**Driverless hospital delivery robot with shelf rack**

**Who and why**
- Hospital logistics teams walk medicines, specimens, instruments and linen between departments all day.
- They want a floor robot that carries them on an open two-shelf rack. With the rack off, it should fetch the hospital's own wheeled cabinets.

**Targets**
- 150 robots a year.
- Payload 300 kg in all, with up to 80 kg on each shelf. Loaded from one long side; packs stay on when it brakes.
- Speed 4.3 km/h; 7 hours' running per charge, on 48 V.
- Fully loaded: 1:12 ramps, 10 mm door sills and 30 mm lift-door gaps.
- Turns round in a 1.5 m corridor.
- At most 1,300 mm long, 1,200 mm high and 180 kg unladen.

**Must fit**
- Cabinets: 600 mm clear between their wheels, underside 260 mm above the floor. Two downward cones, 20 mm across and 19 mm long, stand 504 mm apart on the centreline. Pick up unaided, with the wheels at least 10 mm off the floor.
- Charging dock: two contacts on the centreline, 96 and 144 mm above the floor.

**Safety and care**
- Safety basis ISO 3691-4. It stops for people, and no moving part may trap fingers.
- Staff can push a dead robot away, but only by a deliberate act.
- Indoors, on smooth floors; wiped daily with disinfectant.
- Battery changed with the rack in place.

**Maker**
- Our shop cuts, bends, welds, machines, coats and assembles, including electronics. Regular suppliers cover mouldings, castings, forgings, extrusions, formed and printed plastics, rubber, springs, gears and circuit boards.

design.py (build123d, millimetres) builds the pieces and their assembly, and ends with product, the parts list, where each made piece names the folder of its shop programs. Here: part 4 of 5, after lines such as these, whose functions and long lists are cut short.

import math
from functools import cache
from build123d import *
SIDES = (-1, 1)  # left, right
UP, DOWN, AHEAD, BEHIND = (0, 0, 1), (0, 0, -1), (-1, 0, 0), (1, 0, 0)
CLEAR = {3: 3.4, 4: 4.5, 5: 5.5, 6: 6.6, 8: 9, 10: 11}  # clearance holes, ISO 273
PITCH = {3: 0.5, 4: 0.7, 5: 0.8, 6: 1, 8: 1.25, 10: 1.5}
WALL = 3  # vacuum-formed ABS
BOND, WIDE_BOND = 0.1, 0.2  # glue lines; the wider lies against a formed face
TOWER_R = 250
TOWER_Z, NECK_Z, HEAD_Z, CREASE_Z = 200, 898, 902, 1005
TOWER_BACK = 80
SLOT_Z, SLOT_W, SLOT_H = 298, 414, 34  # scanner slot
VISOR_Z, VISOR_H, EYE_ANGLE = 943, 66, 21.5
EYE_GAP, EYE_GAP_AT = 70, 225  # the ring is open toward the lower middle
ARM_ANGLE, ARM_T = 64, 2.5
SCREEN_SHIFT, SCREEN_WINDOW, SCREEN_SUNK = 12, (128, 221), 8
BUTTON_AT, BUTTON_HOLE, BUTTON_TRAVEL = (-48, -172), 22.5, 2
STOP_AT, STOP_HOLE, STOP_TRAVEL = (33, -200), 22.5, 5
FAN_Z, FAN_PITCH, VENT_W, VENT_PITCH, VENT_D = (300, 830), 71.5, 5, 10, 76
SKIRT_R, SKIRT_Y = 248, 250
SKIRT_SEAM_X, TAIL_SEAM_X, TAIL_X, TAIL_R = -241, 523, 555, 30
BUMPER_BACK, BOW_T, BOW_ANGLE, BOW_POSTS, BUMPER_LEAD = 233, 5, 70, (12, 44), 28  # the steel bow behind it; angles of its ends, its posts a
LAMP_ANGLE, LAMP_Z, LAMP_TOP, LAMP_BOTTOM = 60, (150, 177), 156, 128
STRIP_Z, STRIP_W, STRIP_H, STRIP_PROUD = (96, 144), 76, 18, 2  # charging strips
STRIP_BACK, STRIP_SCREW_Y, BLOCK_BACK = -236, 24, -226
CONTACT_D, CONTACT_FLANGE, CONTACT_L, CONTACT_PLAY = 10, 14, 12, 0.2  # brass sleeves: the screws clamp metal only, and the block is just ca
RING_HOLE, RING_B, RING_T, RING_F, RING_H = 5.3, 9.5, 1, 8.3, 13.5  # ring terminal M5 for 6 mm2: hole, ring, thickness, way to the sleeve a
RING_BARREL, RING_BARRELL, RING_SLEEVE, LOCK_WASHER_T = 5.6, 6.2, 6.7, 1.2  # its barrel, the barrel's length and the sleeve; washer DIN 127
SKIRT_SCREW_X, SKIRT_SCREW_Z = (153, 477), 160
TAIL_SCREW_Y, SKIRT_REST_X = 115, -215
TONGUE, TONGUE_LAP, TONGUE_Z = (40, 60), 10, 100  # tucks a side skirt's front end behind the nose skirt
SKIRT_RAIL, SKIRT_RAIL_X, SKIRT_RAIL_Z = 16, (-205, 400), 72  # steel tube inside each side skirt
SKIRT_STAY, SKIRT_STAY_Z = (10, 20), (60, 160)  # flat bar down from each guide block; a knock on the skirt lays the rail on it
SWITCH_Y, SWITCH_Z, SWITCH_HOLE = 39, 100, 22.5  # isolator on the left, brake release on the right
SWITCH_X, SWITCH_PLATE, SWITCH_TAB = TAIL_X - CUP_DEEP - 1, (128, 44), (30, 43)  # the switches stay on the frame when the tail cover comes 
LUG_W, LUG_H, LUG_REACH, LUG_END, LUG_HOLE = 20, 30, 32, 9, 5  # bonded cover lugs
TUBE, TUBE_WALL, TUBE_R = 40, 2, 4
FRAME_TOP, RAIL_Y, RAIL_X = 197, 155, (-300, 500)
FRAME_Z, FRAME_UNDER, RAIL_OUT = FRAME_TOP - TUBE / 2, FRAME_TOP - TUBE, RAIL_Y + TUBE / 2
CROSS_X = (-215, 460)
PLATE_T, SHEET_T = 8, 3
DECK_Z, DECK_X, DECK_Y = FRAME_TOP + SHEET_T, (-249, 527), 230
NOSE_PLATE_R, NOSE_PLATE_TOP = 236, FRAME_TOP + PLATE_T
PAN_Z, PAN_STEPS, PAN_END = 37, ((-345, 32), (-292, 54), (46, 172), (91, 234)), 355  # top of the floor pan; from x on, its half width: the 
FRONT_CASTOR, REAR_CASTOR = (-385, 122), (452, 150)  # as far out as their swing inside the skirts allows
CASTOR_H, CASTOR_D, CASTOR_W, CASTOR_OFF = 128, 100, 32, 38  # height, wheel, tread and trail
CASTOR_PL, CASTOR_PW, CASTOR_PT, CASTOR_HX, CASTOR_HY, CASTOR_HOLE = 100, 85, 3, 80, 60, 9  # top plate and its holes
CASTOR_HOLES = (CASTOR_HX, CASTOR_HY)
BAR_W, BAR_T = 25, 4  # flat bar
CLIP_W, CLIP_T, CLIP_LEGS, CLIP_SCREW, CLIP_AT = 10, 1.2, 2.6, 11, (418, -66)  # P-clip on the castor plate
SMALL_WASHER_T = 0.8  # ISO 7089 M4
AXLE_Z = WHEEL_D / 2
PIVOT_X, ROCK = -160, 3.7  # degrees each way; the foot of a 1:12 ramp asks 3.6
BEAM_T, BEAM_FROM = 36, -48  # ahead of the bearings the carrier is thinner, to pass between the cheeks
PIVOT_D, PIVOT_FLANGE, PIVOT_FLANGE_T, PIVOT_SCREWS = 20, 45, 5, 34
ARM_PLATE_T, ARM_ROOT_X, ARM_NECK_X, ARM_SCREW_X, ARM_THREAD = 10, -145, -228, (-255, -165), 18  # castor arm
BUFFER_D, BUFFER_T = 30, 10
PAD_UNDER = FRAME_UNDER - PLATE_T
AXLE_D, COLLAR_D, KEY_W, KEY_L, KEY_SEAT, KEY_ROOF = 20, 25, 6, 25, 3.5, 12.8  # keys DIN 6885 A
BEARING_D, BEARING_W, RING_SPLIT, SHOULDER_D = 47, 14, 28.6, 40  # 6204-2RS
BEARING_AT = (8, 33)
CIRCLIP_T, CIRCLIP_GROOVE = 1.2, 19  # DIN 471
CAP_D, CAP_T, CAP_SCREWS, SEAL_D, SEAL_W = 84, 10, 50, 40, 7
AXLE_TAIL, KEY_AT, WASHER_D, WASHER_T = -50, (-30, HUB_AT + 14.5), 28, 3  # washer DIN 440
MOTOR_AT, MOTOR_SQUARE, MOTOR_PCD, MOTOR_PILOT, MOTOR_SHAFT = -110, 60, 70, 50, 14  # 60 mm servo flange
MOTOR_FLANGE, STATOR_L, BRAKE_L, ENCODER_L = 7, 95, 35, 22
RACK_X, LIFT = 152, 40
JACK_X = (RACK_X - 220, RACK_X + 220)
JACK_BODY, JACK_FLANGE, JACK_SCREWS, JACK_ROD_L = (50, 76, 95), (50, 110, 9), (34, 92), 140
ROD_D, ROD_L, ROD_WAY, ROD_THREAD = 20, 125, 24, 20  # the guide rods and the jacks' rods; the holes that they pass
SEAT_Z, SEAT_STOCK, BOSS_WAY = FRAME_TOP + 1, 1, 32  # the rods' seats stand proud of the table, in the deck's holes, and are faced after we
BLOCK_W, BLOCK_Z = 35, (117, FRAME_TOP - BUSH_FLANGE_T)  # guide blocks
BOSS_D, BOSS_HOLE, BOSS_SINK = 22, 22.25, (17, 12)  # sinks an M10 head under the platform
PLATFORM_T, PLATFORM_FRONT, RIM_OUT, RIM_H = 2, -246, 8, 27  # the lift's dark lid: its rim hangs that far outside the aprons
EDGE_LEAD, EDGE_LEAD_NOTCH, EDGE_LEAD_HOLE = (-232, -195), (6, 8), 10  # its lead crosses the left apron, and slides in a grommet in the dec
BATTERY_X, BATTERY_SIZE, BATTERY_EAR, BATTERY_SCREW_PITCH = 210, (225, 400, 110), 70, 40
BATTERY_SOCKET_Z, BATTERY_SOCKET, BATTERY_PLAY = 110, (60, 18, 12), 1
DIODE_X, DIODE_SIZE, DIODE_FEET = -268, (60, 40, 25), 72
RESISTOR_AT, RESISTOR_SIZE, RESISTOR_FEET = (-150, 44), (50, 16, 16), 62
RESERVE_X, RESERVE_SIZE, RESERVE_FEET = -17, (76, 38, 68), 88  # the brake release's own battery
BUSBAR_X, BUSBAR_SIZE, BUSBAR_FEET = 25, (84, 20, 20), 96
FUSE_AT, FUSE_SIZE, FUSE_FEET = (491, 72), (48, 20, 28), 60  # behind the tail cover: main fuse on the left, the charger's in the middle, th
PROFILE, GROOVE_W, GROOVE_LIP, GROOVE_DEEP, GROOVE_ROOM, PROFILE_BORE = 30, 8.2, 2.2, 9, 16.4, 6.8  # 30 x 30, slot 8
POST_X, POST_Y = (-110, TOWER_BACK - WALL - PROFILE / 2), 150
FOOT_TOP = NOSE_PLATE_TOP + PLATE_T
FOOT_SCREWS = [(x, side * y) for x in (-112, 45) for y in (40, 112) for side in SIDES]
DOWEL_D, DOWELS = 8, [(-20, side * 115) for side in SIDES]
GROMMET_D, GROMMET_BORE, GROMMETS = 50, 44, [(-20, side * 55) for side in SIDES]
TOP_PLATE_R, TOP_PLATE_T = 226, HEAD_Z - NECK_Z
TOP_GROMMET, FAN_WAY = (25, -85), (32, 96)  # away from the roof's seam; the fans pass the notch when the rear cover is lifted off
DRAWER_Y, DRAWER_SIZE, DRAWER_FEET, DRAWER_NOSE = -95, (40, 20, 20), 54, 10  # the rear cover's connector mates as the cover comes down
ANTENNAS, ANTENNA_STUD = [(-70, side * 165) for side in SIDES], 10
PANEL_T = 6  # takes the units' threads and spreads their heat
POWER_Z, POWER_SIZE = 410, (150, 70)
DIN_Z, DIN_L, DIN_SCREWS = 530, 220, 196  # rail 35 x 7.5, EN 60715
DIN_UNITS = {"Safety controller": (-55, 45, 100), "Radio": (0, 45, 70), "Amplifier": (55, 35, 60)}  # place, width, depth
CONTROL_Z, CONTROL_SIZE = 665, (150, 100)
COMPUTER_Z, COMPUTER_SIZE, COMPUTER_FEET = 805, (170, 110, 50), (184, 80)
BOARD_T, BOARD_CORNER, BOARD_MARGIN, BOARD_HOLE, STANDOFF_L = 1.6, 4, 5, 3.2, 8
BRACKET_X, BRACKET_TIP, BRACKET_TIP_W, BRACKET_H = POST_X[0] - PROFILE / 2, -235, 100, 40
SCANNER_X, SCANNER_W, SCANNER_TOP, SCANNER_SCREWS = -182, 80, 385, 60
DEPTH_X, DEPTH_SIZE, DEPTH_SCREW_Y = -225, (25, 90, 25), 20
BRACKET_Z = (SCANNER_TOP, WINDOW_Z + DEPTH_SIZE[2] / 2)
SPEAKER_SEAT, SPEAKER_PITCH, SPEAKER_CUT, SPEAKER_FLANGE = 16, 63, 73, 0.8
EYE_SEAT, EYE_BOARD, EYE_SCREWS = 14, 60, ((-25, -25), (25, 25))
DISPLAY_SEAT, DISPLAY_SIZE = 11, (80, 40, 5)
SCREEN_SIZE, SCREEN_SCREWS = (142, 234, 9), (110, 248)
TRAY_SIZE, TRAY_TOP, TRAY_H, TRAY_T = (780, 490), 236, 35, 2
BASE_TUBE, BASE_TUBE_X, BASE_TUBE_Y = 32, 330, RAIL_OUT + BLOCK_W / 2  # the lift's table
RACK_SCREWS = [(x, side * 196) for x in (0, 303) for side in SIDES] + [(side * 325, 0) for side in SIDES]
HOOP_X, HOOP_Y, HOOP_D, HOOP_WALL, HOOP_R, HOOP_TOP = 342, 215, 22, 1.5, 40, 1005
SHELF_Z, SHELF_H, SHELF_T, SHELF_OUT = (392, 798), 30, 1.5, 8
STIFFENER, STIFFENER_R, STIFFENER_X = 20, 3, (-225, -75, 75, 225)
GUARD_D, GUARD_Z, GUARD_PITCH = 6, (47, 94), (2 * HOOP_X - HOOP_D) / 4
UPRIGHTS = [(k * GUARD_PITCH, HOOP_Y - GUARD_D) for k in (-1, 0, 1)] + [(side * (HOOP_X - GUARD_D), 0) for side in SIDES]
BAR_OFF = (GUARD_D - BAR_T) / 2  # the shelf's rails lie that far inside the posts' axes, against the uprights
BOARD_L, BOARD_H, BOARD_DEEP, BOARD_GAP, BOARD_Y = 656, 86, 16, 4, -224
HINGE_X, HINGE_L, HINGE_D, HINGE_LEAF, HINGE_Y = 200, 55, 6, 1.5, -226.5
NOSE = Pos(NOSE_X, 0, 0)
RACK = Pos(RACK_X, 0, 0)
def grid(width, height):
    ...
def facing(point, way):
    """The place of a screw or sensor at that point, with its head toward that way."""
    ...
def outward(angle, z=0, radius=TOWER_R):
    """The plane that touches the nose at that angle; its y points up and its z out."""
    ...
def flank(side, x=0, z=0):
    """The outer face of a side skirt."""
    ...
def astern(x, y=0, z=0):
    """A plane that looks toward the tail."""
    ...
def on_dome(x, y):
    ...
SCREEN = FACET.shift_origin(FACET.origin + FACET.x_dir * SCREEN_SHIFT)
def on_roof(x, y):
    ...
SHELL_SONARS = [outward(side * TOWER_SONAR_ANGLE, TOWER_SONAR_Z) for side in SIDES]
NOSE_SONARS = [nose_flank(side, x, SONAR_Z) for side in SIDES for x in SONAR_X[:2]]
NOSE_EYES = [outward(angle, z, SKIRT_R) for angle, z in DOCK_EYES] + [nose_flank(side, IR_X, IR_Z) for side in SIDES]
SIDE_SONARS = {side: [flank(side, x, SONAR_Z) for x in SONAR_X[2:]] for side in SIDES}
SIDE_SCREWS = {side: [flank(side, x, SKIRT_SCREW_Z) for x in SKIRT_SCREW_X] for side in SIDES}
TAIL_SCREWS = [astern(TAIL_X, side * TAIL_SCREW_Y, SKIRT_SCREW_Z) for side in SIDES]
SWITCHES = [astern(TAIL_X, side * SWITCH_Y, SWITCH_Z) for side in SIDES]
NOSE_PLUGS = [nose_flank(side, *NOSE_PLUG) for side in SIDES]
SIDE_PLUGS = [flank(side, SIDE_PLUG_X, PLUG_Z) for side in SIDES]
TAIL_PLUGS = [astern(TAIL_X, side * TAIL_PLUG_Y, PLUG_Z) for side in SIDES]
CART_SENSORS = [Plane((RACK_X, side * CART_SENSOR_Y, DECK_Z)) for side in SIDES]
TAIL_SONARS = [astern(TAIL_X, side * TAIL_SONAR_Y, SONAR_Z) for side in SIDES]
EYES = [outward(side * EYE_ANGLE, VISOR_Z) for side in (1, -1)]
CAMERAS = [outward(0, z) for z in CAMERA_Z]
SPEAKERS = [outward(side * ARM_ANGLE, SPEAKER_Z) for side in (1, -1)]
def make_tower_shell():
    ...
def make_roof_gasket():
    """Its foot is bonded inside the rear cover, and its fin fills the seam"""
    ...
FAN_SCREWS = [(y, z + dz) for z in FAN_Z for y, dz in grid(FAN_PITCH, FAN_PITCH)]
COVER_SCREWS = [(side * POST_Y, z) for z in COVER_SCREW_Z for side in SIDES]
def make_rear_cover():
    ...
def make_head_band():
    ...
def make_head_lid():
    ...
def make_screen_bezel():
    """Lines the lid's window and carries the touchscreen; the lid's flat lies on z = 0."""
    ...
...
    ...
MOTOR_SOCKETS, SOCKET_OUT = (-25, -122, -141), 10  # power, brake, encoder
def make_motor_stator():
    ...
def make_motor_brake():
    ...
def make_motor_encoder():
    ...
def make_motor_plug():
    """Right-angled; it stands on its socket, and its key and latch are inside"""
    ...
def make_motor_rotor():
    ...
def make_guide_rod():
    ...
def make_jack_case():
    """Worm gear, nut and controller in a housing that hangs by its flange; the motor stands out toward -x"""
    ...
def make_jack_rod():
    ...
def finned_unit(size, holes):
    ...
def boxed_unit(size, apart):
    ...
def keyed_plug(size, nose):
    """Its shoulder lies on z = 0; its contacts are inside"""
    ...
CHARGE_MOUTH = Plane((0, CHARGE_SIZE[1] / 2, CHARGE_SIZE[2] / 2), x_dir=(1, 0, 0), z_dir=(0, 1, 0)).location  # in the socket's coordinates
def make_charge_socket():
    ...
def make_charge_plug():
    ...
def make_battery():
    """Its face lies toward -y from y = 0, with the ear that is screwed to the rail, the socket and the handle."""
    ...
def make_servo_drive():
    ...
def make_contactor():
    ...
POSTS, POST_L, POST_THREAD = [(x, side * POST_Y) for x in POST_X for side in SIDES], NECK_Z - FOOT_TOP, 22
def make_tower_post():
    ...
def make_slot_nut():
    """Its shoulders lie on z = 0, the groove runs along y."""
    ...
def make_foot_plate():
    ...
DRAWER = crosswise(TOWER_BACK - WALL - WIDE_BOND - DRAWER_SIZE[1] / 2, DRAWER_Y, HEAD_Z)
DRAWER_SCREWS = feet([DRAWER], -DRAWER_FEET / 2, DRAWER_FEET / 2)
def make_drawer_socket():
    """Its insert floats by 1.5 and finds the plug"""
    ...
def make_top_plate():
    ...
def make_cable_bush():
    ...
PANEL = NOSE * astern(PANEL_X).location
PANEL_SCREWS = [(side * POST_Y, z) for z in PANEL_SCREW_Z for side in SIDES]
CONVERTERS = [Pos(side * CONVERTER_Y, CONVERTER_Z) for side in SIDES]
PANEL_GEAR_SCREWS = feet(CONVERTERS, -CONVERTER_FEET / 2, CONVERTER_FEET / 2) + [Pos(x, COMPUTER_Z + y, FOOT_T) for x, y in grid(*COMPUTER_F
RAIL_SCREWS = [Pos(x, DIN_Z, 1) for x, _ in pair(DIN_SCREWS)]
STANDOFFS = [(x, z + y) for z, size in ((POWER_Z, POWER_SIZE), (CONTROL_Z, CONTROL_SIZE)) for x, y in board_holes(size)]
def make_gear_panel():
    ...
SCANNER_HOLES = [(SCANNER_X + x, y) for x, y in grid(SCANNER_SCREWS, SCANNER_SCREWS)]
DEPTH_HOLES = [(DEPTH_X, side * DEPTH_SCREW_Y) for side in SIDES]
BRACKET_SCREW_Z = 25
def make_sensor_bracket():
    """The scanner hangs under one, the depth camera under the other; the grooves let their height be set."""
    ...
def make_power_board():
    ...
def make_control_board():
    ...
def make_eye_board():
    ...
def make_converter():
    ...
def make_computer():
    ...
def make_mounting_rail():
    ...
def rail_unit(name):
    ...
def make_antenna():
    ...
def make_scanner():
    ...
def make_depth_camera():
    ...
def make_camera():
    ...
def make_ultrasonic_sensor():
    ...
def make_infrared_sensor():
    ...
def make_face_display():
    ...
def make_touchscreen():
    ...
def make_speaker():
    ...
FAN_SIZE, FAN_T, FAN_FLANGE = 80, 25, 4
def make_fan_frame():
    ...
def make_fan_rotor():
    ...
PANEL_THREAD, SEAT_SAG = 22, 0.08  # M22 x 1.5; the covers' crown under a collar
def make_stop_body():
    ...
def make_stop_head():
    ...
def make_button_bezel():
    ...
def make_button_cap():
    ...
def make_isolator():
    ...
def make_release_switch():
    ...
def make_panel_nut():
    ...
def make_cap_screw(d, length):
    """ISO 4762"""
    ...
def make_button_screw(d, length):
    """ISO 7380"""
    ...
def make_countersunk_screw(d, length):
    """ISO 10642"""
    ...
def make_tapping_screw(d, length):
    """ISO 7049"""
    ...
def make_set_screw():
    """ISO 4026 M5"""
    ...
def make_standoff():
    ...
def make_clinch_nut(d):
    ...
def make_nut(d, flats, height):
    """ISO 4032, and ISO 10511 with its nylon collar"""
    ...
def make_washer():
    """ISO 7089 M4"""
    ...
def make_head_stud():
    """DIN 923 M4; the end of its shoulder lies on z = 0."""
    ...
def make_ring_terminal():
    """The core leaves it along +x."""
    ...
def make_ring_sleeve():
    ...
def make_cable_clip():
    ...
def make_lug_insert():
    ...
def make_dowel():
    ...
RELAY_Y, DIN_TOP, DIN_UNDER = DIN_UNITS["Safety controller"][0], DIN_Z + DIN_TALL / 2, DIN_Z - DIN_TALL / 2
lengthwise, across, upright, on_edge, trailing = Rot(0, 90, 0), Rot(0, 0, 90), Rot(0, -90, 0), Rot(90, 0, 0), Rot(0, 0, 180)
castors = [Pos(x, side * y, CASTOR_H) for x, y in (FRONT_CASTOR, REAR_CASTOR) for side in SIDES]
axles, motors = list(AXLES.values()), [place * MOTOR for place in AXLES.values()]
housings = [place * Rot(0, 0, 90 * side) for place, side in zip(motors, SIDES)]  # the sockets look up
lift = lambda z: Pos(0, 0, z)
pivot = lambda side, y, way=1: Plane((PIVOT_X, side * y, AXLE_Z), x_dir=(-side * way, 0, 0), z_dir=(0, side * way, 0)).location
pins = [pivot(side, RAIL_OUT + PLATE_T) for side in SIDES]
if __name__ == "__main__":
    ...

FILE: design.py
    cover_screws = [p.location for p in SIDE_SCREWS[-1] + SIDE_SCREWS[1] + TAIL_SCREWS]
    contacts = [NOSE * Plane((STRIP_BACK, side * STRIP_SCREW_Y, z), x_dir=(0, -side, 0), z_dir=BEHIND).location for z in STRIP_Z for side in SIDES]
    live, idle = [contacts[1], contacts[2]], [contacts[0], contacts[3]]  # one end of each strip has its core
    cups, switches = [p.location for p in SWITCHES], [astern(SWITCH_X, side * SWITCH_Y, SWITCH_Z).location for side in SIDES]
    skirt_sonars = [NOSE * p.location for p in NOSE_SONARS] + [p.location for p in SIDE_SONARS[-1] + SIDE_SONARS[1] + TAIL_SONARS]
    infrared = [NOSE * p.location for p in NOSE_EYES] + [p.location for p in CART_SENSORS]
    nose_lugs = [NOSE * place for place in NOSE_SKIRT_LUGS]
    tower_lugs = [NOSE * place for place in SHELL_FOOT_LUGS + SHELL_NECK_LUGS + HEAD_BAND_LUGS]
    lug_head = Pos(0, 0, -LUG_H) * Rot(180, 0, 0)
    lamps = [NOSE * Rot(0, 0, side * LAMP_ANGLE) for side in (1, -1)]
    rear_lamps = [REAR_LAMP * Rot(turn, 0, 0) for turn in (0, 180)]
    speakers = [NOSE * p.offset(-SPEAKER_SEAT).location for p in SPEAKERS]
    eye_boards = [NOSE * p.offset(-EYE_SEAT - BOARD_T).location for p in EYES]
    screen = NOSE * SCREEN.offset(-SCREEN_SUNK - SCREEN_SIZE[2]).location
    stop, button = NOSE * on_roof(*STOP_AT).location, NOSE * on_dome(*BUTTON_AT).location * lift(-SEAT_SAG)
    back = NOSE * astern(TOWER_BACK).location
    fans = [back * facing((0, FAN_Z[0], -WALL - FAN_T), DOWN), back * Pos(0, FAN_Z[1], -WALL)]  # the lower blows in, the upper out
    bracket_spots = [(side * POST_Y, z + BRACKET_SCREW_Z) for z in BRACKET_Z for side in SIDES]
    front = NOSE * Plane((BRACKET_X, 0, 0), x_dir=(0, -1, 0), z_dir=AHEAD).location
    under_tray, under_pan, table_z = TRAY_TOP - TRAY_T, PAN_Z - SHEET_T, DECK_Z + BASE_TUBE / 2
    hinges = [RACK * Pos(side * HINGE_X, HINGE_Y, z + BOARD_GAP / 2) for z in SHELF_Z for side in SIDES]
    latches = [RACK * Pos(side * BOARD_L / 2, -HOOP_Y, z) * Rot(0, 0, 90 - 90 * side) for z in BOLT_Z for side in SIDES]
    rail_z = [z - SHELF_T - BAR_W / 2 for z in SHELF_Z]
    uprights = [(x, y, rail_z[1] - BAR_W / 2) for x, y in UPRIGHTS]  # the lower shelf has the tall ones
    long_rods = [z + up for z in SHELF_Z for up in GUARD_Z] + [TRAY_TOP + GUARD_Z[0]]
    long_rails = [(side * (HOOP_Y - BAR_OFF), z) for z in rail_z for side in SIDES] + [(BAR_OFF - HOOP_Y, TRAY_TOP + BOARD_GAP + BAR_W / 2)]  # the last is the tray's; a cloth passes under it
    end_rods = [(side * HOOP_X, z + up) for z in SHELF_Z for up in GUARD_Z for side in SIDES] + [(side * HOOP_X, TRAY_TOP + GUARD_Z[0]) for side in SIDES]

    rail, cross_member, jack_member, castor_post, hanger = make_frame_rail(), make_cross_member(), make_jack_member(), make_castor_post(), make_pan_hanger()
    cheek, bush, skirt_post, tapped_sleeve, boss = make_pivot_cheek(), make_flanged_bush(), make_skirt_post(), make_tapped_sleeve(), make_table_boss()

    carrier, axle, cap, core, tyre, guide_rod = make_wheel_carrier(), make_axle(), make_bearing_cap(), make_wheel_core(), make_tyre(), make_guide_rod()
    post, slot_nut, bracket, lug, standoff = make_tower_post(), make_slot_nut(), make_sensor_bracket(), make_cover_lug(), make_standoff()
    sonar, infrared_sensor = make_ultrasonic_sensor(), make_infrared_sensor()

    assembly = Compound(children=[
        *[Pos(RAIL_MIDDLE, side * RAIL_Y, FRAME_Z) * rail for side in SIDES],  # Frame rail
        Pos(CROSS_X[0], 0, FRAME_Z) * across * make_front_member(),  # Front member-1
        Pos(CROSS_X[0] - (TUBE + CROSS_L) / 2, 0, FRAME_Z) * cross_member,  # Cross member-1
        Pos(CROSS_X[1], 0, FRAME_Z) * across * cross_member,  # Cross member-2
        *[Pos(x, 0, FRAME_Z) * across * jack_member for x in JACK_X],  # Jack member
        *[Pos(x, 0, PAD_UNDER) * make_jack_pad() for x in JACK_X],  # Jack pad
        *[Pos(x, y, BLOCK_Z[0]) * make_guide_block() for x, y in GUIDES],  # Guide block
        *[Pos(x, y + math.copysign(BLOCK_W + SKIRT_STAY[1], y) / 2, SKIRT_STAY_Z[0]) * make_skirt_stay() for x, y in GUIDES],  # Skirt stay
        *[Pos(PIVOT_X, side * (RAIL_Y + way * (TUBE + PLATE_T) / 2), AXLE_Z) * on_edge * lift(-PLATE_T / 2) * cheek for side in SIDES for way in SIDES],  # Pivot cheek
        *[Pos(REAR_CASTOR[0], side * RAIL_Y, FRAME_UNDER - CASTOR_POST_L / 2) * upright * castor_post for side in SIDES],  # Castor post
        Pos(REAR_CASTOR[0], 0, CASTOR_H) * make_castor_plate(),  # Castor plate-1
        astern(SWITCH_X, 0, SWITCH_Z).location * make_switch_bracket(),  # Switch bracket-1
        *[place * lift(-WALL) * skirt_post for place in cover_screws + [flank(side, SKIRT_REST_X, SKIRT_SCREW_Z).location for side in SIDES]],  # Skirt post
        CLIP * make_cable_clip(),  # Cable clip-1
        CLIP * Pos(CLIP_SCREW, 0, CLIP_LEGS) * make_washer(),  # Clip washer-1
        CLIP * Pos(CLIP_SCREW, 0, CLIP_LEGS + SMALL_WASHER_T) * make_cap_screw(4, 10),  # Clip screw-1
        *[Pos(BUFFERS[0][0], side * RAIL_Y, PAD_UNDER) * make_wheel_pad() for side in SIDES],  # Wheel pad
        *[Pos(x, y, PAN_Z) * hanger for x, y in HANGERS],  # Pan hanger
        NOSE * lift(FRAME_TOP) * make_nose_plate(),  # Nose plate-1
        NOSE * make_bumper_bow(),  # Bumper bow-1
        *[NOSE * outward(side * angle, BOW_Z + BOW_POST_L / 2, BOW_INSIDE - STIFFENER / 2 - BOND).location * across * make_bumper_post() for angle in BOW_POSTS for side in SIDES],  # Bumper post
        NOSE * make_bumper(),  # Bumper-1
        *[place * make_castor_top() for place in castors],  # Castor top
        *[place * trailing * make_castor_fork() for place in castors],  # Castor fork
        *[place * trailing * make_castor_wheel() for place in castors],  # Castor wheel
        *[place * facing((x, y, -CASTOR_PT), DOWN) * make_cap_screw(8, 12) for place in castors for x, y in grid(*CASTOR_HOLES)],  # Castor screw
        *[Pos(x, side * RAIL_Y, z - BUFFER_T) * make_buffer() for side in SIDES for x, z in BUFFERS],  # Buffer
        *[place * carrier for place in CARRIERS.values()],  # Wheel carrier
        *[pivot(side, RAIL_Y + way * BEAM_T / 2, way) * bush for side in SIDES for way in SIDES],  # Pivot bush
        *[place * make_pivot_pin() for place in pins],  # Pivot pin
        *[place * Pos(x, y, PIVOT_FLANGE_T) * make_cap_screw(5, 12) for place in pins for x, y in pair(PIVOT_SCREWS)],  # Pivot screw
        *[lift(CASTOR_H + ARM_PLATE_T / 2) * Rot(90 - 90 * side, 0, 0) * lift(-ARM_PLATE_T / 2) * make_castor_arm() for side in SIDES],  # Castor arm
        *[Pos(x, side * RAIL_Y, ARM_TOP) * make_button_screw(8, 25) for side in SIDES for x in ARM_SCREW_X],  # Arm screw
        *[place * axle for place in axles],  # Axle
        *[place * lift(at) * sleeve(RING_SPLIT, AXLE_D, BEARING_W) for place in axles for at in BEARING_AT],  # Bearing inner ring
        *[place * lift(at) * sleeve(BEARING_D, RING_SPLIT + 0.1, BEARING_W) for place in axles for at in BEARING_AT],  # Bearing outer ring
        *[place * lift(BEARING_AT[0] + BEARING_W) * make_inner_spacer() for place in axles],  # Inner spacer
        *[place * lift(BEARING_AT[0] + BEARING_W) * make_outer_spacer() for place in axles],  # Outer spacer
        *[place * lift(BEARING_AT[0] - CIRCLIP_T) * make_circlip(CIRCLIP_GROOVE) for place in axles],  # Circlip
        *[place * key_place(at).location * make_parallel_key() for place in axles for at in KEY_AT],  # Parallel key
        *[place * cap for place in axles],  # Bearing cap
        *[place * lift(SEAL_AT) * make_shaft_seal() for place in axles],  # Shaft seal
        *[place * Pos(x, y, CAP_TOP) * make_cap_screw(6, 70) for place in axles for x, y in grid(CAP_SCREWS, CAP_SCREWS)],  # Gearbox screw
        *[place * make_gearbox_case() for place in axles],  # Gearbox case
        *[place * make_gearbox_output() for place in axles],  # Gearbox output
        *[place * make_gearbox_input() for place in motors],  # Gearbox input
        *[place * make_motor_stator() for place in housings],  # Motor stator
        *[place * make_motor_rotor() for place in motors],  # Motor rotor
        *[place * make_motor_brake() for place in housings],  # Motor brake
        *[place * make_motor_encoder() for place in housings],  # Motor encoder
        *[place * along_x(MOTOR_SQUARE / 2 + SOCKET_OUT, at).location * make_motor_plug() for place in housings for at in MOTOR_SOCKETS],  # Motor plug
        *[place * facing((x, y, -MOTOR_FLANGE), DOWN) * make_cap_screw(5, 16) for place in motors for x, y in MOTOR_SCREWS],  # Motor screw
        *[place * SET_SCREW * make_set_screw() for place in motors],  # Set screw
        *[place * core for place in axles],  # Wheel core
        *[place * tyre for place in axles],  # Tyre
        *[place * lift(HUB_END) * sleeve(WASHER_D, CLEAR[8], WASHER_T) for place in axles],  # Wheel washer
        *[place * lift(HUB_END + WASHER_T) * make_button_screw(8, 20) for place in axles],  # Wheel screw
        lift(under_pan) * make_floor_pan(),  # Floor pan-1
        *[Pos(BATTERY_X + side * ((BATTERY_SIZE[0] + BAR_T) / 2 + BATTERY_PLAY), BATTERY_SIZE[1] / 2 - RAIL_OUT, PAN_Z + BAR_W / 2) * across * on_edge * make_battery_guide() for side in SIDES],  # Battery guide
        *[facing((x, y, under_pan), DOWN) * make_button_screw(8, 16) for x, y in HANGERS],  # Pan screw
        *[place * make_servo_drive() for place in DRIVES],  # Servo drive
        *[place * make_contactor() for place in CONTACTORS],  # Contactor
        RESISTOR * boxed_unit(RESISTOR_SIZE, RESISTOR_FEET),  # Precharge resistor-1
        DIODE * finned_unit(DIODE_SIZE, pair(DIODE_FEET)),  # Charging diode-1
        RESERVE * boxed_unit(RESERVE_SIZE, RESERVE_FEET),  # Release battery-1
        BUSBAR * boxed_unit(BUSBAR_SIZE, BUSBAR_FEET),  # Busbar-1
        FUSES[0] * boxed_unit(FUSE_SIZE, FUSE_FEET),  # Main fuse-1
        FUSES[1] * boxed_unit(FUSE_SIZE, FUSE_FEET),  # Charge fuse-1
        FUSES[2] * boxed_unit(FUSE_SIZE, FUSE_FEET),  # Branch fuse-1
        CHARGE_SOCKET * make_charge_socket(),  # Charge socket-1
        CHARGE_SOCKET * CHARGE_MOUTH * make_charge_plug(),  # Charge plug-1
        *[place * make_cap_screw(4, 10) for place in FUSE_SCREWS],  # Fuse screw
        *[place * make_cap_screw(4, 8) for place in PAN_GEAR_SCREWS],  # Pan gear screw
        *[facing((x, y, under_pan), DOWN) * make_clinch_nut(4) for x, y in spots(PAN_GEAR_SCREWS)],  # Pan nut
        *[Pos(x, 0, PAD_UNDER) * Rot(0, 0, turn) * make_jack_case() for x, turn in zip(JACK_X, (0, 180))],  # Jack case
        *[Pos(x, 0, SEAT_Z) * make_jack_rod() for x in JACK_X],  # Jack rod
        *[facing((x + dx, y, PAD_UNDER - JACK_FLANGE[2]), DOWN) * make_cap_screw(6, 16) for x in JACK_X for dx, y in grid(*JACK_SCREWS)],  # Jack screw
        *[facing((x, y, z), way) * bush for z, way in zip(BLOCK_Z, (DOWN, UP)) for x, y in GUIDES],  # Guide bush
        *[Pos(x, y, SEAT_Z) * guide_rod for x, y in GUIDES],  # Guide rod
        *[Pos(x, y, SEAT_Z) * boss for x, y in GUIDES + JACKS],  # Table boss
        *[Pos(x, y, TABLE_TOP - BOSS_SINK[1]) * make_cap_screw(10, 40) for x, y in GUIDES + JACKS],  # Table screw
        Pos(BATTERY_X, -RAIL_OUT, PAN_Z) * make_battery(),  # Battery-1
        *[facing((x, -RAIL_OUT - SHEET_T, FRAME_Z), (0, -1, 0)) * make_button_screw(6, 16) for x in BATTERY_SCREW_X],  # Battery screw
        *[facing((x, -RAIL_OUT, FRAME_Z), (0, -1, 0)) * tapped_sleeve for x in BATTERY_SCREW_X],  # Battery sleeve
        lift(FRAME_TOP) * make_deck(),  # Deck-1
        Pos(*EDGE_LEAD, FRAME_TOP) * make_deck_grommet(),  # Deck grommet-1
        *[Pos(x, y, DECK_Z) * make_button_screw(8, 16) for x, y in HANGERS],  # Deck screw
        *[NOSE * Pos(x, y, FRAME_TOP) * make_dowel() for x, y in DOWELS],  # Dowel
        NOSE * lift(NOSE_PLATE_TOP) * make_foot_plate(),  # Foot plate-1
        *[NOSE * Pos(x, y, FOOT_TOP) * make_cap_screw(8, 16) for x, y in FOOT_SCREWS],  # Foot screw
        *[NOSE * Pos(x, y, FOOT_TOP) * post for x, y in POSTS],  # Tower post
        *[NOSE * facing((x, y, NOSE_PLATE_TOP), DOWN) * make_countersunk_screw(8, 25) for x, y in POSTS],  # Post foot screw
        NOSE * lift(NECK_Z) * make_top_plate(),  # Top plate-1
        *[NOSE * Pos(x, y, HEAD_Z) * make_button_screw(8, 20) for x, y in POSTS],  # Post top screw
        *[NOSE * Pos(*at) * make_cable_bush() for at in [(*spot, FOOT_TOP) for spot in GROMMETS] + [(*TOP_GROMMET, HEAD_Z)]],  # Cable bush
        *[NOSE * Pos(x, y, HEAD_Z) * make_antenna() for x, y in ANTENNAS],  # Antenna
        *[NOSE * facing((x, y, NECK_Z), DOWN) * make_nut(6, 10, (5.2,)) for x, y in ANTENNAS],  # Antenna nut
        NOSE * DRAWER * make_drawer_socket(),  # Drawer socket-1
        *[NOSE * place * make_cap_screw(4, 16) for place in DRAWER_SCREWS],  # Drawer screw
        *[NOSE * facing((x, y, NECK_Z), DOWN) * make_nut(4, 7, (3.2, 5)) for x, y in spots(DRAWER_SCREWS)],  # Drawer nut
        *[PANEL * Pos(y, z, -PANEL_T - GROOVE_LIP) * slot_nut for y, z in PANEL_SCREWS],  # Slot nut
        *[front * Pos(-y, z, -GROOVE_LIP) * slot_nut for y, z in bracket_spots],  # Slot nut
        *[back * Pos(y, z, -WALL - GROOVE_LIP) * slot_nut for y, z in COVER_SCREWS],  # Slot nut
        PANEL * make_gear_panel(),  # Gear panel-1
        *[PANEL * Pos(y, z) * make_button_screw(5, 12) for y, z in PANEL_SCREWS],  # Panel screw
        *[front * Pos(-y, z, SHEET_T) * make_button_screw(5, 10) for y, z in bracket_spots],  # Groove screw
        *[back * Pos(y, z) * make_button_screw(5, 10) for y, z in COVER_SCREWS],  # Groove screw
        *[PANEL * place * make_converter() for place in CONVERTERS[:1]],  # Converter 24 V
        *[PANEL * place * make_converter() for place in CONVERTERS[1:]],  # Converter 12 V
        PANEL * Pos(0, COMPUTER_Z) * make_computer(),  # Computer-1
        PANEL * Pos(0, DIN_Z) * make_mounting_rail(),  # Mounting rail-1
        PANEL * Pos(RELAY_Y, DIN_Z) * rail_unit("Safety controller"),  # Safety controller-1
        PANEL * Pos(DIN_UNITS["Radio"][0], DIN_Z) * rail_unit("Radio"),  # Radio-1
        PANEL * Pos(DIN_UNITS["Amplifier"][0], DIN_Z) * rail_unit("Amplifier"),  # Amplifier-1
        *[PANEL * place * make_cap_screw(4, 8) for place in PANEL_GEAR_SCREWS],  # Panel gear screw
        *[PANEL * place * make_cap_screw(4, 6) for place in RAIL_SCREWS],  # Rail screw
        *[PANEL * Pos(y, z) * standoff for y, z in STANDOFFS],  # Standoff
        PANEL * Pos(0, POWER_Z, STANDOFF_L) * make_power_board(),  # Power board-1
        PANEL * Pos(0, CONTROL_Z, STANDOFF_L) * make_control_board(),  # Control board-1
        *[PANEL * Pos(y, z, STANDOFF_L + BOARD_T) * make_cap_screw(3, 6) for y, z in STANDOFFS],  # Board screw
        *[NOSE * lift(z) * bracket for z in BRACKET_Z],  # Sensor bracket
        NOSE * Pos(SCANNER_X, 0, BRACKET_Z[0]) * make_scanner(),  # Laser scanner-1
        NOSE * Pos(DEPTH_X, 0, BRACKET_Z[1]) * make_depth_camera(),  # Depth camera-1
        *[NOSE * Pos(x, y, z + SHEET_T) * make_cap_screw(4, 10) for z, holes in zip(BRACKET_Z, (SCANNER_HOLES, DEPTH_HOLES)) for x, y in holes],  # Sensor screw
        NOSE * make_nose_skirt(),  # Nose skirt-1
        Location() * make_left_side_skirt(),  # Left side skirt-1
        Location() * make_right_side_skirt(),  # Right side skirt-1
        Location() * make_tail_cover(),  # Tail cover-1
        *[place * lug for place in nose_lugs + tower_lugs],  # Cover lug
        *[place * lug_head * make_washer() for place in nose_lugs],  # Lug washer
        *[place * lug_head * lift(SMALL_WASHER_T) * make_cap_screw(4, 35) for place in nose_lugs],  # Lug screw
        *[place * make_button_screw(5, 12) for place in cover_screws],  # Skirt screw
        *[flank(side, SKIRT_SEAM_X + TONGUE[0] / 2 - TONGUE_LAP, TONGUE_Z).offset(-WALL - WIDE_BOND).location * make_skirt_tongue() for side in SIDES],  # Skirt tongue
        *[Pos(sum(SKIRT_RAIL_X) / 2, side * (SKIRT_Y - WALL - WIDE_BOND - SKIRT_RAIL / 2), SKIRT_RAIL_Z) * make_skirt_rail() for side in SIDES],  # Skirt rail
        *[place * make_cover_plug() for place in [NOSE * p.location for p in NOSE_PLUGS] + [p.location for p in SIDE_PLUGS + TAIL_PLUGS]],  # Cover plug
        *[place * make_lug_insert() for place in tower_lugs],  # Lug insert
        *[place * lift(PLATE_T) * make_cap_screw(4, 16) for place in tower_lugs[:4]],  # Shell screw
        *[place * lift(TOP_PLATE_T) * make_cap_screw(4, 12) for place in tower_lugs[4:6] + tower_lugs[8:]],  # Head screw
        *[place * make_head_stud() for place in tower_lugs[6:8]],  # Head stud
        *[place * sonar for place in skirt_sonars + [NOSE * p.location for p in SHELL_SONARS]],  # Ultrasonic sensor
        *[place * infrared_sensor for place in infrared],  # Infrared sensor
        lamps[0] * make_left_lamp_bezel(),  # Left lamp bezel-1
        lamps[1] * make_right_lamp_bezel(),  # Right lamp bezel-1
        lamps[0] * make_left_lamp_lens(),  # Left lamp lens-1
        lamps[1] * make_right_lamp_lens(),  # Right lamp lens-1
        *[place * make_front_led_strip() for place in lamps],  # Front LED strip
        REAR_LAMP * make_left_rear_bezel(),  # Left rear bezel-1
        REAR_LAMP * make_right_rear_bezel(),  # Right rear bezel-1
        *[place * make_rear_lens() for place in rear_lamps],  # Rear lens
        *[place * make_rear_led_strip() for place in rear_lamps],  # Rear LED strip
        NOSE * make_contact_block(),  # Contact block-1
        *[NOSE * outward(0, z, -STRIP_BACK).location * make_charging_strip() for z in STRIP_Z],  # Charging strip
        *[place * make_contact_sleeve() for place in contacts],  # Contact sleeve
        *[place * lift(CONTACT_L) * make_ring_terminal() for place in live],  # Ring terminal
        *[place * lift(CONTACT_L) * make_ring_sleeve() for place in live],  # Terminal sleeve
        *[place * lift(CONTACT_L + RING_T) * sleeve(9.2, 5.1, LOCK_WASHER_T) for place in live],  # Terminal washer
        *[place * lift(CONTACT_L + RING_T + LOCK_WASHER_T) * make_cap_screw(5, 20) for place in live],  # Terminal screw
        *[place * lift(CONTACT_L) * make_cap_screw(5, 16) for place in idle],  # Strip screw
        *[place * make_isolator_cup() for place in cups],  # Isolator cup
        switches[0] * lift(-SHEET_T) * make_isolator(),  # Isolator-1
        switches[1] * lift(-SHEET_T) * make_release_switch(),  # Brake release-1
        switches[0] * lift(4) * make_panel_nut(),  # Panel nut-1
        switches[1] * lift(4) * make_panel_nut(),  # Panel nut-4
        NOSE * make_tower_shell(),  # Tower shell-1
        NOSE * Rot(0, 0, ARM_ANGLE) * make_left_arm_panel(),  # Left arm panel-1
        NOSE * Rot(0, 0, -ARM_ANGLE) * make_right_arm_panel(),  # Right arm panel-1

        NOSE * make_camera_window(),  # Camera window-1
        *[NOSE * lift(SLOT_Z) * Rot(turn, 0, 0) * make_slot_liner() for turn in (0, 180)],  # Slot liner
        *[place * make_speaker_ring() for place in speakers],  # Speaker ring
        *[place * make_speaker() for place in speakers],  # Speaker
        *[place * facing((x, y, -SPEAKER_FLANGE), DOWN) * make_tapping_screw(3.5, 9.5) for place in speakers for x, y in grid(SPEAKER_PITCH, SPEAKER_PITCH)],  # Speaker screw
        *[NOSE * p.location * make_camera() for p in CAMERAS],  # Camera
        NOSE * make_head_band(),  # Head band-1
        NOSE * make_face_frame(),  # Face frame-1
        NOSE * make_visor(),  # Visor-1
        *[NOSE * p.location * Rot(0, 0, gap - EYE_GAP_AT) * make_eye_ring() for p, gap in zip(EYES, EYE_GAPS)],  # Eye ring
        *[place * make_eye_board() for place in eye_boards],  # Eye board
        *[place * facing((x, y, 0), DOWN) * make_tapping_screw(2.9, 9.5) for place in eye_boards for x, y in EYE_SCREWS],  # Small screw
        NOSE * outward(0, VISOR_Z, TOWER_R - DISPLAY_SEAT).location * make_face_display(),  # Face display-1
        NOSE * make_head_lid(),  # Head lid-1
        NOSE * SCREEN.location * make_screen_bezel(),  # Screen bezel-1
        screen * make_touchscreen(),  # Touchscreen-1
        *[screen * facing((x, y, -1), DOWN) * make_tapping_screw(2.9, 9.5) for x, y in grid(*SCREEN_SCREWS)],  # Small screw
        button * make_button_bezel(),  # Reset button-1
        button * make_button_cap(),  # Reset button cap-1
        button * lift(-WALL) * make_panel_nut(),  # Panel nut-2
        NOSE * make_rear_cover(),  # Rear cover-1
        NOSE * make_roof_gasket(),  # Roof gasket-1
        NOSE * DRAWER * lift(DRAWER_SIZE[2]) * keyed_plug(DRAWER_SIZE, DRAWER_NOSE),  # Drawer plug-1
        stop * make_stop_body(),  # Stop button-1
        stop * make_stop_head(),  # Stop button head-1
        stop * lift(-WALL - 2 * SEAT_SAG) * make_panel_nut(),  # Panel nut-3
        *[place * make_fan_frame() for place in fans],  # Fan frame
        *[place * make_fan_rotor() for place in fans],  # Fan rotor
        *[back * Pos(y, z) * make_button_screw(4, 12) for y, z in FAN_SCREWS],  # Fan screw
        *[back * facing((y, z, -WALL - FAN_FLANGE), DOWN) * make_nut(4, 7, (3.2, 5)) for y, z in FAN_SCREWS],  # Fan nut
        RACK * lift(TRAY_TOP) * make_rack_tray(),  # Rack tray-1
        *[Pos(x, y, under_tray) * make_locating_cone() for x, y in CART_SOCKETS],  # Locating cone
        lift(TABLE_TOP + PLATFORM_T) * make_lift_platform(),  # Lift platform-1
        Location() * make_lift_edge(),  # Lift edge-1
        *[Pos(x, y, TABLE_TOP) * make_cart_socket() for x, y in CART_SOCKETS],  # Cart socket
        *[RACK * Pos(0, side * BASE_TUBE_Y, table_z) * Rot(90 - 90 * side, 0, 0) * make_rack_runner() for side in SIDES],  # Rack runner
        *[RACK * Pos(side * BASE_TUBE_X, 0, table_z) * Rot(0, 0, side * 90) * make_rack_bearer() for side in SIDES],  # Rack bearer
        *[Pos(x, 0, table_z) * across * make_jack_bearer() for x in JACK_X],  # Jack bearer
        *[RACK * Pos(x, y, TABLE_TOP) * tapped_sleeve for x, y in RACK_SCREWS],  # Rack sleeve
        RACK * Pos(-HOOP_X, 0, TRAY_TOP) * make_front_hoop(),  # Front hoop-1
        RACK * Pos(HOOP_X, 0, TRAY_TOP) * Rot(0, 0, 180) * make_rear_hoop(),  # Rear hoop-1
        *[RACK * lift(z) * make_shelf() for z in SHELF_Z],  # Shelf
        *[RACK * Pos(0, y, z) * on_edge * make_long_shelf_rail() for y, z in long_rails],  # Long shelf rail
        *[RACK * Pos(side * (HOOP_X - BAR_OFF), 0, z) * across * on_edge * make_end_shelf_rail() for z in rail_z for side in SIDES],  # End shelf rail
        *[RACK * Pos(x, 0, z - SHELF_T - STIFFENER / 2) * across * make_shelf_stiffener() for z in SHELF_Z for x in STIFFENER_X],  # Shelf stiffener
        *[RACK * Pos(0, HOOP_Y, z) * lengthwise * make_long_guard_rod() for z in long_rods],  # Long guard rod
        *[RACK * Pos(x, 0, z) * across * lengthwise * make_end_guard_rod() for x, z in end_rods],  # End guard rod
        *[RACK * Pos(x, y, z + UPRIGHT_L / 2) * make_guard_upright() for x, y, z in uprights],  # Guard upright
        *[RACK * Pos(x, y, sum(TALL_ROD_Z) / 2) * make_tall_upright() for x, y in UPRIGHTS],  # Tall upright
        *[place * make_hinge_fixed_leaf() for place in hinges],  # Hinge fixed leaf
        *[place * make_hinge_moving_leaf() for place in hinges],  # Hinge moving leaf
        *[RACK * Pos(0, BOARD_Y, z + BOARD_GAP + BOARD_H / 2) * Rot(90, 0, 0) * make_side_board() for z in SHELF_Z],  # Side board
        *[place * make_latch_case() for place in latches],  # Latch case
        *[place * make_latch_bolt() for place in latches],  # Latch bolt
        *[RACK * Pos(x, y, TRAY_TOP) * make_button_screw(6, 16) for x, y in RACK_SCREWS],  # Rack screw
        RACK * Pos(-140, 0, SHELF_Z[1]) * make_linen_pack(),  # Linen pack-1
        RACK * Pos(180, 0, SHELF_Z[1]) * make_instrument_pack(),  # Instrument pack-1
    ])

    # ---------------------------------------------------------------- product

    STEEL, ALUMINIUM = "mild steel S235", "aluminium 6061-T6"
    WHITE, CREAM, DARK, AMBER, BLACK = "#f0eee8 plastic", "#ebe7d6 paint", "#33363c paint", "#ff8a2a plastic", "black plastic"
    LEFT, RIGHT = (0, -1, 0), (0, 1, 0)

    def made(material, finish, *names, **more):
        return {name: {"folder": name.lower().replace(" ", "_"), "material": material, "finish": finish, **more} for name in names}

    def standard(size, *names, **more):
        return {name: {"bought": size, **more} for name in names}

    def unit(name, material, finish, grams, *threads, **more):
        return {"bought": name, "material": material, "finish": finish, "grams": grams, **({"threads": list(threads)} if threads else {}), **more}

    def thread(d, start, way, length, male=False):
        return {"male": male, "d": d, "pitch": PITCH.get(d, 1.5), "from": list(start), "to": list(Vector(start) + Vector(way) * length)}

    def named(name, *numbers):
        return [f"{name}-{k}" for k in numbers]

    def first(name, count, after=0):
        return named(name, *range(after + 1, after + count + 1))

    def joined(how, copies, *others):
        return [[a, b, how] for a in ([copies] if isinstance(copies, str) else copies) for b in others]

    def paired(how, these, those):
        return [[a, b, how] for a, b in zip(these, those)]

    def put(copies, way=None, travel=60, **more):
        step = {"put": [copies] if isinstance(copies, str) else copies, **more}
        return {**step, "from": [round(v, 5) for v in way], "travel": travel} if way is not None else step

    def group(name, steps, way=None, travel=60, **more):
        return [{"group": name, "steps": steps}, put("@" + name, way, travel, **more)]

    def bonded_in(name, planes, after=0, travel=40):
        """Copies that go into a cover from inside."""
        return [put(f"{name}-{after + k}", -plane.z_dir, travel) for k, plane in enumerate(planes, 1)]

    def castor_steps(k):
        """The screws behind the swivel come in over the fork's legs."""
        return [put([f"Castor {part}-{k}" for part in ("top", "fork", "wheel")], DOWN), put(first("Castor screw", 2, 4 * k - 4), DOWN, 20),
                put(first("Castor screw", 2, 4 * k - 2), path=[[0, 0, -12], [30, 0, 0]])]

    def lugs_in(places, after):
        return [put(f"Cover lug-{after + k}", -Plane(place).x_dir, 40) for k, place in enumerate(places, 1)]

    MOTOR_NAME = "servo motor 48 V 400 W, 3000 rpm, 1.27 N m, 60 mm flange, 2500-line encoder, spring brake 24 V 1.3 N m"
    GEARBOX_NAME = "right-angle planetary gearbox 20:1, 40 N m, 80 N m peak, hollow output 20 mm, keyed input 14 mm"
    CASTOR_NAME = "swivel castor, top plate 100 x 85, 100 x 32 crowned polyurethane, 150 kg"
    JACK_NAME = "screw jack actuator 48 V 60 W, 2500 N, 5 mm/s, stroke 40, self-locking worm, with CANopen controller, switchable bus terminator, position sensor, end switches and safe torque off"
    BUSH_NAME, TERMINAL_NAME = "flanged composite bush 20 x 23 x 16.5, flange 30", "crimp ring terminal M5, yellow, 4-6 mm2"
    STOP_NAME = "emergency stop button 22 mm, low 40 mm head, twist release, 3 NC"
    RESET_NAME = "panel push button 22 mm, momentary, 2 NO, lit 24 V"
    FAN_NAME = "cooling fan 24 V 2.4 W, 80 square, 25 deep, holes 4.3 at 71.5, 64 m3/h"
    HINGE_NAME, LATCH_NAME = "weld-on butt hinge 55 x 18", "weld-on spring bolt 54 x 12, bolt 5"

    pieces = {
        **made(STEEL, DARK, "Frame rail", "Front member", "Cross member", "Jack member", "Jack pad", "Guide block", "Pivot cheek", "Castor post", "Castor plate", "Skirt post", "Wheel pad",
               "Pan hanger", "Nose plate", "Bumper bow", "Bumper post", "Floor pan", "Battery guide", "Rack runner", "Rack bearer", "Jack bearer", "Table boss",
               "Skirt stay", "Skirt rail", "Switch bracket", "Lift platform", "Cart socket"),
        **made(STEEL, DARK, "Rack sleeve", "Battery sleeve", folder="tapped_sleeve"),
        **made("structural steel S355", DARK, "Castor arm"),
        **made("aluminium 5052-H32", DARK, "Deck"),
        **made(STEEL, CREAM, "Rack tray", "Front hoop", "Rear hoop", "Shelf", "Long shelf rail", "End shelf rail", "Shelf stiffener", "Side board", "Locating cone"),
        **made("structural steel S355", CREAM, "Long guard rod", "End guard rod", "Guard upright", "Tall upright"),
        **made("galvanised steel DX51D", "zinc steel", "Sensor bracket"),
        **made(ALUMINIUM, "aluminium", "Wheel carrier", "Bearing cap", "Wheel core", "Foot plate", "Gear panel"),
        **made(ALUMINIUM, "#202024 aluminium", "Top plate"),
        **made("aluminium 6063-T6", "aluminium", "Tower post"),
        **made("steel C45", "steel", "Axle"),
        **made("free-cutting steel 11SMnPb30", "steel", "Inner spacer", "Outer spacer"),
        **made("stainless steel 303", "stainless steel", "Guide rod", "Pivot pin"),
        **made("brass C360", "brass", "Charging strip", "Contact sleeve"),
        **made("rubber NBR", "black rubber", "Buffer"),
        **made("rubber NBR", "#e4dfca rubber", "Tyre"),  # non-marking, vulcanised onto its core
        **made("ABS", WHITE, "Tower shell", "Head band", "Head lid", "Nose skirt", "Left side skirt", "Right side skirt", "Tail cover", "Cover lug", "Skirt tongue"),
        **made("ABS", "#dad6cb plastic", "Rear cover"),
        **made("ABS", "#b9b7b1 plastic", "Left arm panel", "Right arm panel"),
        **made("PA12", BLACK, "Face frame", "Screen bezel", "Speaker ring", "Contact block", "Isolator cup", "Left lamp bezel", "Right lamp bezel", "Left rear bezel", "Right rear bezel"),
        **made("ABS", "#77787a plastic", "Slot liner"),
        **made("acrylic", "#14141c plastic", "Visor", "Camera window"),  # smoked, and clear to infrared
        **made("acrylic", "#d9d4ff plastic", "Eye ring"),  # opal
        **made("acrylic", AMBER, "Left lamp lens", "Right lamp lens", "Rear lens"),
        **made("FR4", "green", "Power board", "Control board", "Eye board"),
        # Screws in metal threads are set with thread glue; those of the covers and the rack have a nylon patch, and those that carry current go in dry
        **standard("ISO4762 M10x40", "Table screw"), **standard("ISO4762 M8x12", "Castor screw"), **standard("ISO4762 M8x16", "Foot screw"),
        **standard("ISO4762 M6x70", "Gearbox screw"), **standard("ISO4762 M6x16", "Jack screw"), **standard("ISO4762 M5x20", "Terminal screw"), **standard("ISO4762 M5x12", "Pivot screw"),
        **standard("ISO4762 M5x16", "Motor screw", "Strip screw"), **standard("ISO4762 M4x8", "Pan gear screw", "Panel gear screw"),
        **standard("ISO4762 M4x6", "Rail screw"), **standard("ISO4762 M4x10", "Sensor screw", "Clip screw", "Fuse screw"), **standard("ISO4762 M4x12", "Head screw"),
        **standard("ISO4762 M4x16", "Shell screw", "Drawer screw"), **standard("ISO4762 M4x35", "Lug screw"), **standard("ISO4762 M3x6", "Board screw"),
        **standard("ISO7380 M8x16", "Pan screw", "Deck screw"), **standard("ISO7380 M8x20", "Wheel screw", "Post top screw"), **standard("ISO7380 M8x25", "Arm screw"),
        **standard("ISO7380 M6x16", "Battery screw", "Rack screw"), **standard("ISO7380 M5x10", "Groove screw"),
        **standard("ISO7380 M5x12", "Panel screw"), **standard("ISO7380 M5x12", "Skirt screw", finish="blackened steel"), **standard("ISO7380 M4x12", "Fan screw"),
        **standard("ISO10511 M4", "Fan nut", "Drawer nut"), **standard("ISO4032 M6", "Antenna nut"), **standard("ISO7089 M4", "Lug washer", "Clip washer"),
        **standard("INSERT M4x8", "Lug insert"), **standard("CLINCH M4", "Pan nut"),
        **standard("ISO10642 M8x25", "Post foot screw"), **standard("TAPPING 3.5x9.5", "Speaker screw"), **standard("TAPPING 2.9x9.5", "Small screw"),
        **standard("ISO4026 M5x6", "Set screw"), **standard("ISO2338 8x16", "Dowel"), **standard("BEARING 6204", "Bearing inner ring", "Bearing outer ring"),
        "Head stud": unit("slotted shoulder screw DIN 923 M4, shoulder 5.5 x 4", "mild steel", "zinc steel", 2.3, thread(4, (0, 0, 0), DOWN, 6, True)),
        "Terminal washer": unit("spring lock washer M5, DIN 127 B, 5.1 x 9.2 x 1.2", "spring steel", "zinc steel", 0.4),
        "Ring terminal": unit(TERMINAL_NAME, "copper, tinned", "tin", 1.41),
        "Terminal sleeve": unit(TERMINAL_NAME, "pvc", "yellow plastic", 0.19),
        "Wheel washer": unit("large washer DIN 440 M8, 9 x 28 x 3", "mild steel", "zinc steel", 13),
        "Circlip": unit("shaft circlip DIN 471 20 x 1.2, groove 19 x 1.3", "spring steel", "blackened steel", 1.3, flexible=True),
        "Parallel key": unit("parallel key DIN6885 A 6 x 6 x 25, steel C45", "steel C45", "steel", 6.7),
        "Shaft seal": unit("rotary shaft seal 25 x 40 x 7, type A, nbr", "rubber", "black rubber", 11.8),
        "Pivot bush": unit(BUSH_NAME, "steel", "bronze", 15),
        "Guide bush": unit(BUSH_NAME, "steel", "bronze", 15),
        "Slot nut": unit("T-slot nut with sprung ball for 30 mm profile, slot 8, M5, steel", "mild steel", "zinc steel", 9, thread(5, (0, 0, 1.5), DOWN, 6)),
        "Standoff": unit("brass board pillar M3, 8 high, with a stud of 6", "brass", "brass", 1.8, thread(3, (0, 0, 0), DOWN, 6, True), thread(3, (0, 0, STANDOFF_L), DOWN, 6)),
        "Cable bush": unit("rubber cable bush for a 50 mm hole, bore 44", "rubber", "black rubber", 12),
        "Deck grommet": unit("push-in rubber grommet for a 10 mm hole, bore 6", "rubber", "black rubber", 0.8),
        "Panel nut": unit("panel nut M22 x 1.5", "brass", "chrome", 5, thread(PANEL_THREAD, (0, 0, 0), DOWN, 4)),
        "Mounting rail": unit("top-hat rail EN 60715 35 x 7.5, 220 long", "mild steel", "zinc steel", 75),
        "Castor top": unit(CASTOR_NAME, "zinc steel", "zinc steel", 295),
        "Castor fork": unit(CASTOR_NAME, "zinc steel", "zinc steel", 304),
        "Castor wheel": unit(CASTOR_NAME, "polyurethane", "#3a3a3c rubber", 198),
        "Motor stator": unit(MOTOR_NAME, "aluminium", "#222428 paint", 1000),
        "Motor rotor": unit(MOTOR_NAME, "steel", "steel", 450),
        "Motor brake": unit(MOTOR_NAME, "steel", "#3a3d42 paint", 400),
        "Motor encoder": unit(MOTOR_NAME, "PBT-GF30", BLACK, 90),
        "Gearbox case": unit(GEARBOX_NAME, "aluminium", "aluminium", 1400, *(thread(6, (x, y, 0), DOWN, 12) for x, y in grid(CAP_SCREWS, CAP_SCREWS)),
                             *(thread(5, (MOTOR * Pos(*at)).position, BEHIND, 12) for at in MOTOR_SCREWS)),
        "Gearbox input": unit(GEARBOX_NAME, "steel", "steel", 550, thread(5, SET_SCREW.position + Vector(1, 0, 0), AHEAD, SET_SCREW_L + 1)),
        "Gearbox output": unit(GEARBOX_NAME, "steel", "steel", 270),
        "Motor plug": unit("keyed right-angle plug for a 60 mm servo motor, latching", "PA6", BLACK, 8),
        "Cover plug": unit("keyed five-pole plug and socket with a latch, on an adhesive base", "PA6", BLACK, 6),
        "Charge socket": unit("keyed two-pole power socket 60 V 50 A, with feet", "PC", "grey plastic", 45),
        "Charge plug": unit("keyed two-pole power plug 60 V 50 A, latching, for 6 mm2", "PC", "grey plastic", 35),
        "Drawer socket": unit("floating blind-mate socket, twelve poles, 60 V 5 A, with feet", "PBT-GF30", BLACK, 22),
        "Drawer plug": unit("blind-mate plug, twelve poles, 60 V 5 A", "PBT-GF30", BLACK, 24),
        "Jack case": unit(JACK_NAME, "aluminium", "#55585e paint", 1900),
        "Jack rod": unit(JACK_NAME, "stainless steel", "stainless steel", 230, thread(10, (0, 0, 0), DOWN, ROD_THREAD)),
        "Battery": unit("lithium iron phosphate battery 48 V 30 Ah, 60 A, with protection board, 80 A fuse, thermistor and CAN charge gauge, steel slide-in case with handle", "steel", "#2a5fa8 paint", 22000),
        "Release battery": unit("buffer battery 24 V 1.5 Ah, lithium iron phosphate, with charger, protection board, thermistor and fuse", "PC-ABS", "#2a5fa8 plastic", 450),
        "Servo drive": unit("servo drive 48 V, 12 A, 36 A peak, CANopen, with safe torque off, 24 V logic input, encoder output, brake output and fused loop-through", "aluminium", "#25272b paint", 380),
        "Contactor": unit("sealed DC contactor 48 V 100 A, coil 24 V, with mirror contact", "PBT-GF30", BLACK, 200),
        "Precharge resistor": unit("aluminium-clad resistor 47 ohm, 50 W", "aluminium", "brass", 32),
        "Charging diode": unit("ideal diode module 60 V 40 A", "aluminium", "#25272b paint", 110),
        "Busbar": unit("covered negative busbar 100 A, five studs", "PA6", BLACK, 70),
        "Main fuse": unit("fuse holder with maxi blade fuse 58 V 40 A", "PA6", BLACK, 60),
        "Charge fuse": unit("fuse holder with maxi blade fuse 58 V 30 A", "PA6", BLACK, 60),
        "Branch fuse": unit("fuse holder with blade fuse 58 V 10 A", "PA6", BLACK, 60),
        "Bumper": unit("pressure-sensitive safety edge 24 V, rubber profile 27 x 18, 590 long, ISO 13856-2", "rubber", "#e4e2dc rubber", 190),
        "Lift edge": unit("pressure-sensitive safety edge 24 V, rubber profile 12 x 27 with a lip, mitred frame 786 x 485, ISO 13856-2", "rubber", "black rubber", 330),
        "Roof gasket": unit("self-adhesive EPDM sponge profile 10 x 7 with a fin, 1680 long", "foam", "#b9b7b1 rubber", 45),
        "Brake release": unit("key switch 24 V 6 A, M22, key free only in the off position, 1 NO + 1 NC", "PA6", BLACK, 55, thread(PANEL_THREAD, (0, 0, 0), UP, 12, True)),
        "Cable clip": unit("nylon P-clip 6 mm, 10 wide, M4, black", "pa6", BLACK, 0.65, flexible=True),
        "Isolator": unit("battery isolator switch 48 V 100 A, M22", "PA6", "red plastic", 110, thread(PANEL_THREAD, (0, 0, 0), UP, 12, True)),
        "Converter 24 V": unit("DC converter 48 V to 24 V, 120 W", "aluminium", "aluminium", 330),
        "Converter 12 V": unit("DC converter 48 V to 12 V, 100 W", "aluminium", "aluminium", 330),
        "Computer": unit("fanless computer 12 V 35 W, with inertial sensor", "aluminium", "#303338 paint", 1300),
        "Safety controller": unit("programmable safety controller 24 V, with speed monitor, timed outputs and contactor feedback, with rail clip", "PA6", "yellow plastic", 300),
        "Radio": unit("wireless network and long-range radio module 12 V 5 W, with rail clip", "PC-ABS", "grey plastic", 200),
        "Amplifier": unit("audio amplifier 12 V, 2 x 10 W, with rail clip", "PC-ABS", "grey plastic", 130),
        "Antenna": unit("stub antenna with M6 stud", "TPE", BLACK, 25, thread(6, (0, 0, 0), DOWN, ANTENNA_STUD, True)),
        "Laser scanner": unit("safety laser scanner 24 V 6 W, 270 degrees, switched fields, Ethernet", "PC", "#101016 plastic", 800, *(thread(4, (x, y, 0), DOWN, 9) for x, y in grid(SCANNER_SCREWS, SCANNER_SCREWS))),
        "Depth camera": unit("depth camera 5 V 2 W, USB, 90 x 25 x 25", "aluminium", "aluminium", 75, *(thread(4, (0, y, 0), DOWN, 9) for _, y in DEPTH_HOLES)),
        "Camera": unit("camera module 5 V 1 W, USB, barrel 14", "PC", BLACK, 10),
        "Ultrasonic sensor": unit("ultrasonic range sensor 24 V, 20 mm, with a collar", "PBT-GF30", "#cfcabb plastic", 14),
        "Infrared sensor": unit("infrared sensor 24 V, 10 mm, with a collar", "PC", BLACK, 4),
        "Front LED strip": unit("flexible amber LED strip 24 V 2 W, 140 x 23, self-adhesive", "polyimide", AMBER, 8),
        "Rear LED strip": unit("flexible amber LED strip 24 V 1.5 W, 95 x 21, self-adhesive", "polyimide", AMBER, 6),
        "Face display": unit("display module 5 V 1 W, USB, 80 x 40", "glass", "#101838 plastic", 25),
        "Touchscreen": unit("touchscreen 10.1 inch, 12 V 6 W", "glass", "#a9bfd0 plastic", 450),
        "Speaker": unit("loudspeaker 78 x 78 x 34, 8 ohm, 10 W", "steel", "#1c1c1c paint", 190),
        "Fan frame": unit(FAN_NAME, "PBT-GF30", BLACK, 45),
        "Fan rotor": unit(FAN_NAME, "PBT-GF30", BLACK, 30),
        "Stop button": unit(STOP_NAME, "zinc", "chrome", 50, thread(PANEL_THREAD, (0, 0, 0), DOWN, 14, True)),
        "Stop button head": unit(STOP_NAME, "PA6", "#c0281e plastic", 12),
        "Reset button": unit(RESET_NAME, "stainless steel", "stainless steel", 30, thread(PANEL_THREAD, (0, 0, 0), DOWN, 14, True)),
        "Reset button cap": unit(RESET_NAME, "PC", "#f08a5a plastic", 3),
        "Hinge fixed leaf": unit(HINGE_NAME, "mild steel", CREAM, 18),
        "Hinge moving leaf": unit(HINGE_NAME, "mild steel", CREAM, 14),
        "Latch case": unit(LATCH_NAME, "mild steel", CREAM, 14),
        "Latch bolt": unit(LATCH_NAME, "mild steel", "zinc steel", 8),
        "Linen pack": unit("wrapped linen pack", "cloth", "#1f6a5e cloth", 3000, prop=True),
        "Instrument pack": unit("wrapped instrument pack", "cloth", "#4a72c0 cloth", 3000, prop=True),
    }

    hoops, table_tubes = ["Front hoop-1", "Rear hoop-1"], [*first("Rack runner", 2), *first("Rack bearer", 2), *first("Jack bearer", 2)]
    bodies = {"frame": ["Frame rail-1"],
              "table": [*table_tubes, *first("Rack sleeve", 6), *first("Table boss", 6), *first("Table screw", 6), *first("Guide rod", 4), *first("Jack rod", 2), *first("Rack screw", 6),
                        "Lift platform-1", "Lift edge-1", *first("Cart socket", 2), *first("Locating cone", 2),
                        "Rack tray-1", *hoops, *first("Shelf", 2), *first("Long shelf rail", 5), *first("End shelf rail", 4), *first("Shelf stiffener", 8), *first("Long guard rod", 5),
                        *first("End guard rod", 10), *first("Guard upright", 5), *first("Tall upright", 5), *first("Hinge fixed leaf", 4), "Linen pack-1", "Instrument pack-1"]}
    joints = [{"name": "lift", "type": "slide", "on": "frame", "moves": "table", "at": [RACK_X, 0, DECK_Z], "axis": UP, "range": [0, LIFT]}]
    stops = [{"joint": "lift", "at": 0, "between": ["Rack bearer-1", "Deck-1"]}]
    drives = [{"joint": "lift", "by": ["Jack case-1", "Jack rod-1"], "rated": 5000, "peak": 5000, "speed": 5, "brake": True}]
    couples, wheels = [], []
    for name, place, travel, parts in (("stop button", stop, STOP_TRAVEL, ["Stop button head-1", "Stop button-1"]), ("reset button", button, BUTTON_TRAVEL, ["Reset button cap-1", "Reset button-1"])):
        bodies[name] = parts[:1]
        joints.append({"name": name, "type": "slide", "on": "frame", "moves": name, "at": list(place.position), "axis": list(-Plane(place).z_dir), "range": [0, travel], "holds_by": parts})  # the stop latches; the reset only springs back
        stops.append({"joint": name, "at": travel, "between": parts})
    rails, pan_nuts = first("Frame rail", 2), first("Pan nut", len(PAN_GEAR_SCREWS))
    side_skirts = ["Left side skirt-1", "Right side skirt-1"]
    joins = [
        # Frame: MIG welded
        *joined("weld", ["Front member-1", "Cross member-2", *first("Jack member", 2), "Nose plate-1"], *rails), *joined("weld", "Cross member-1", "Front member-1", "Nose plate-1"),
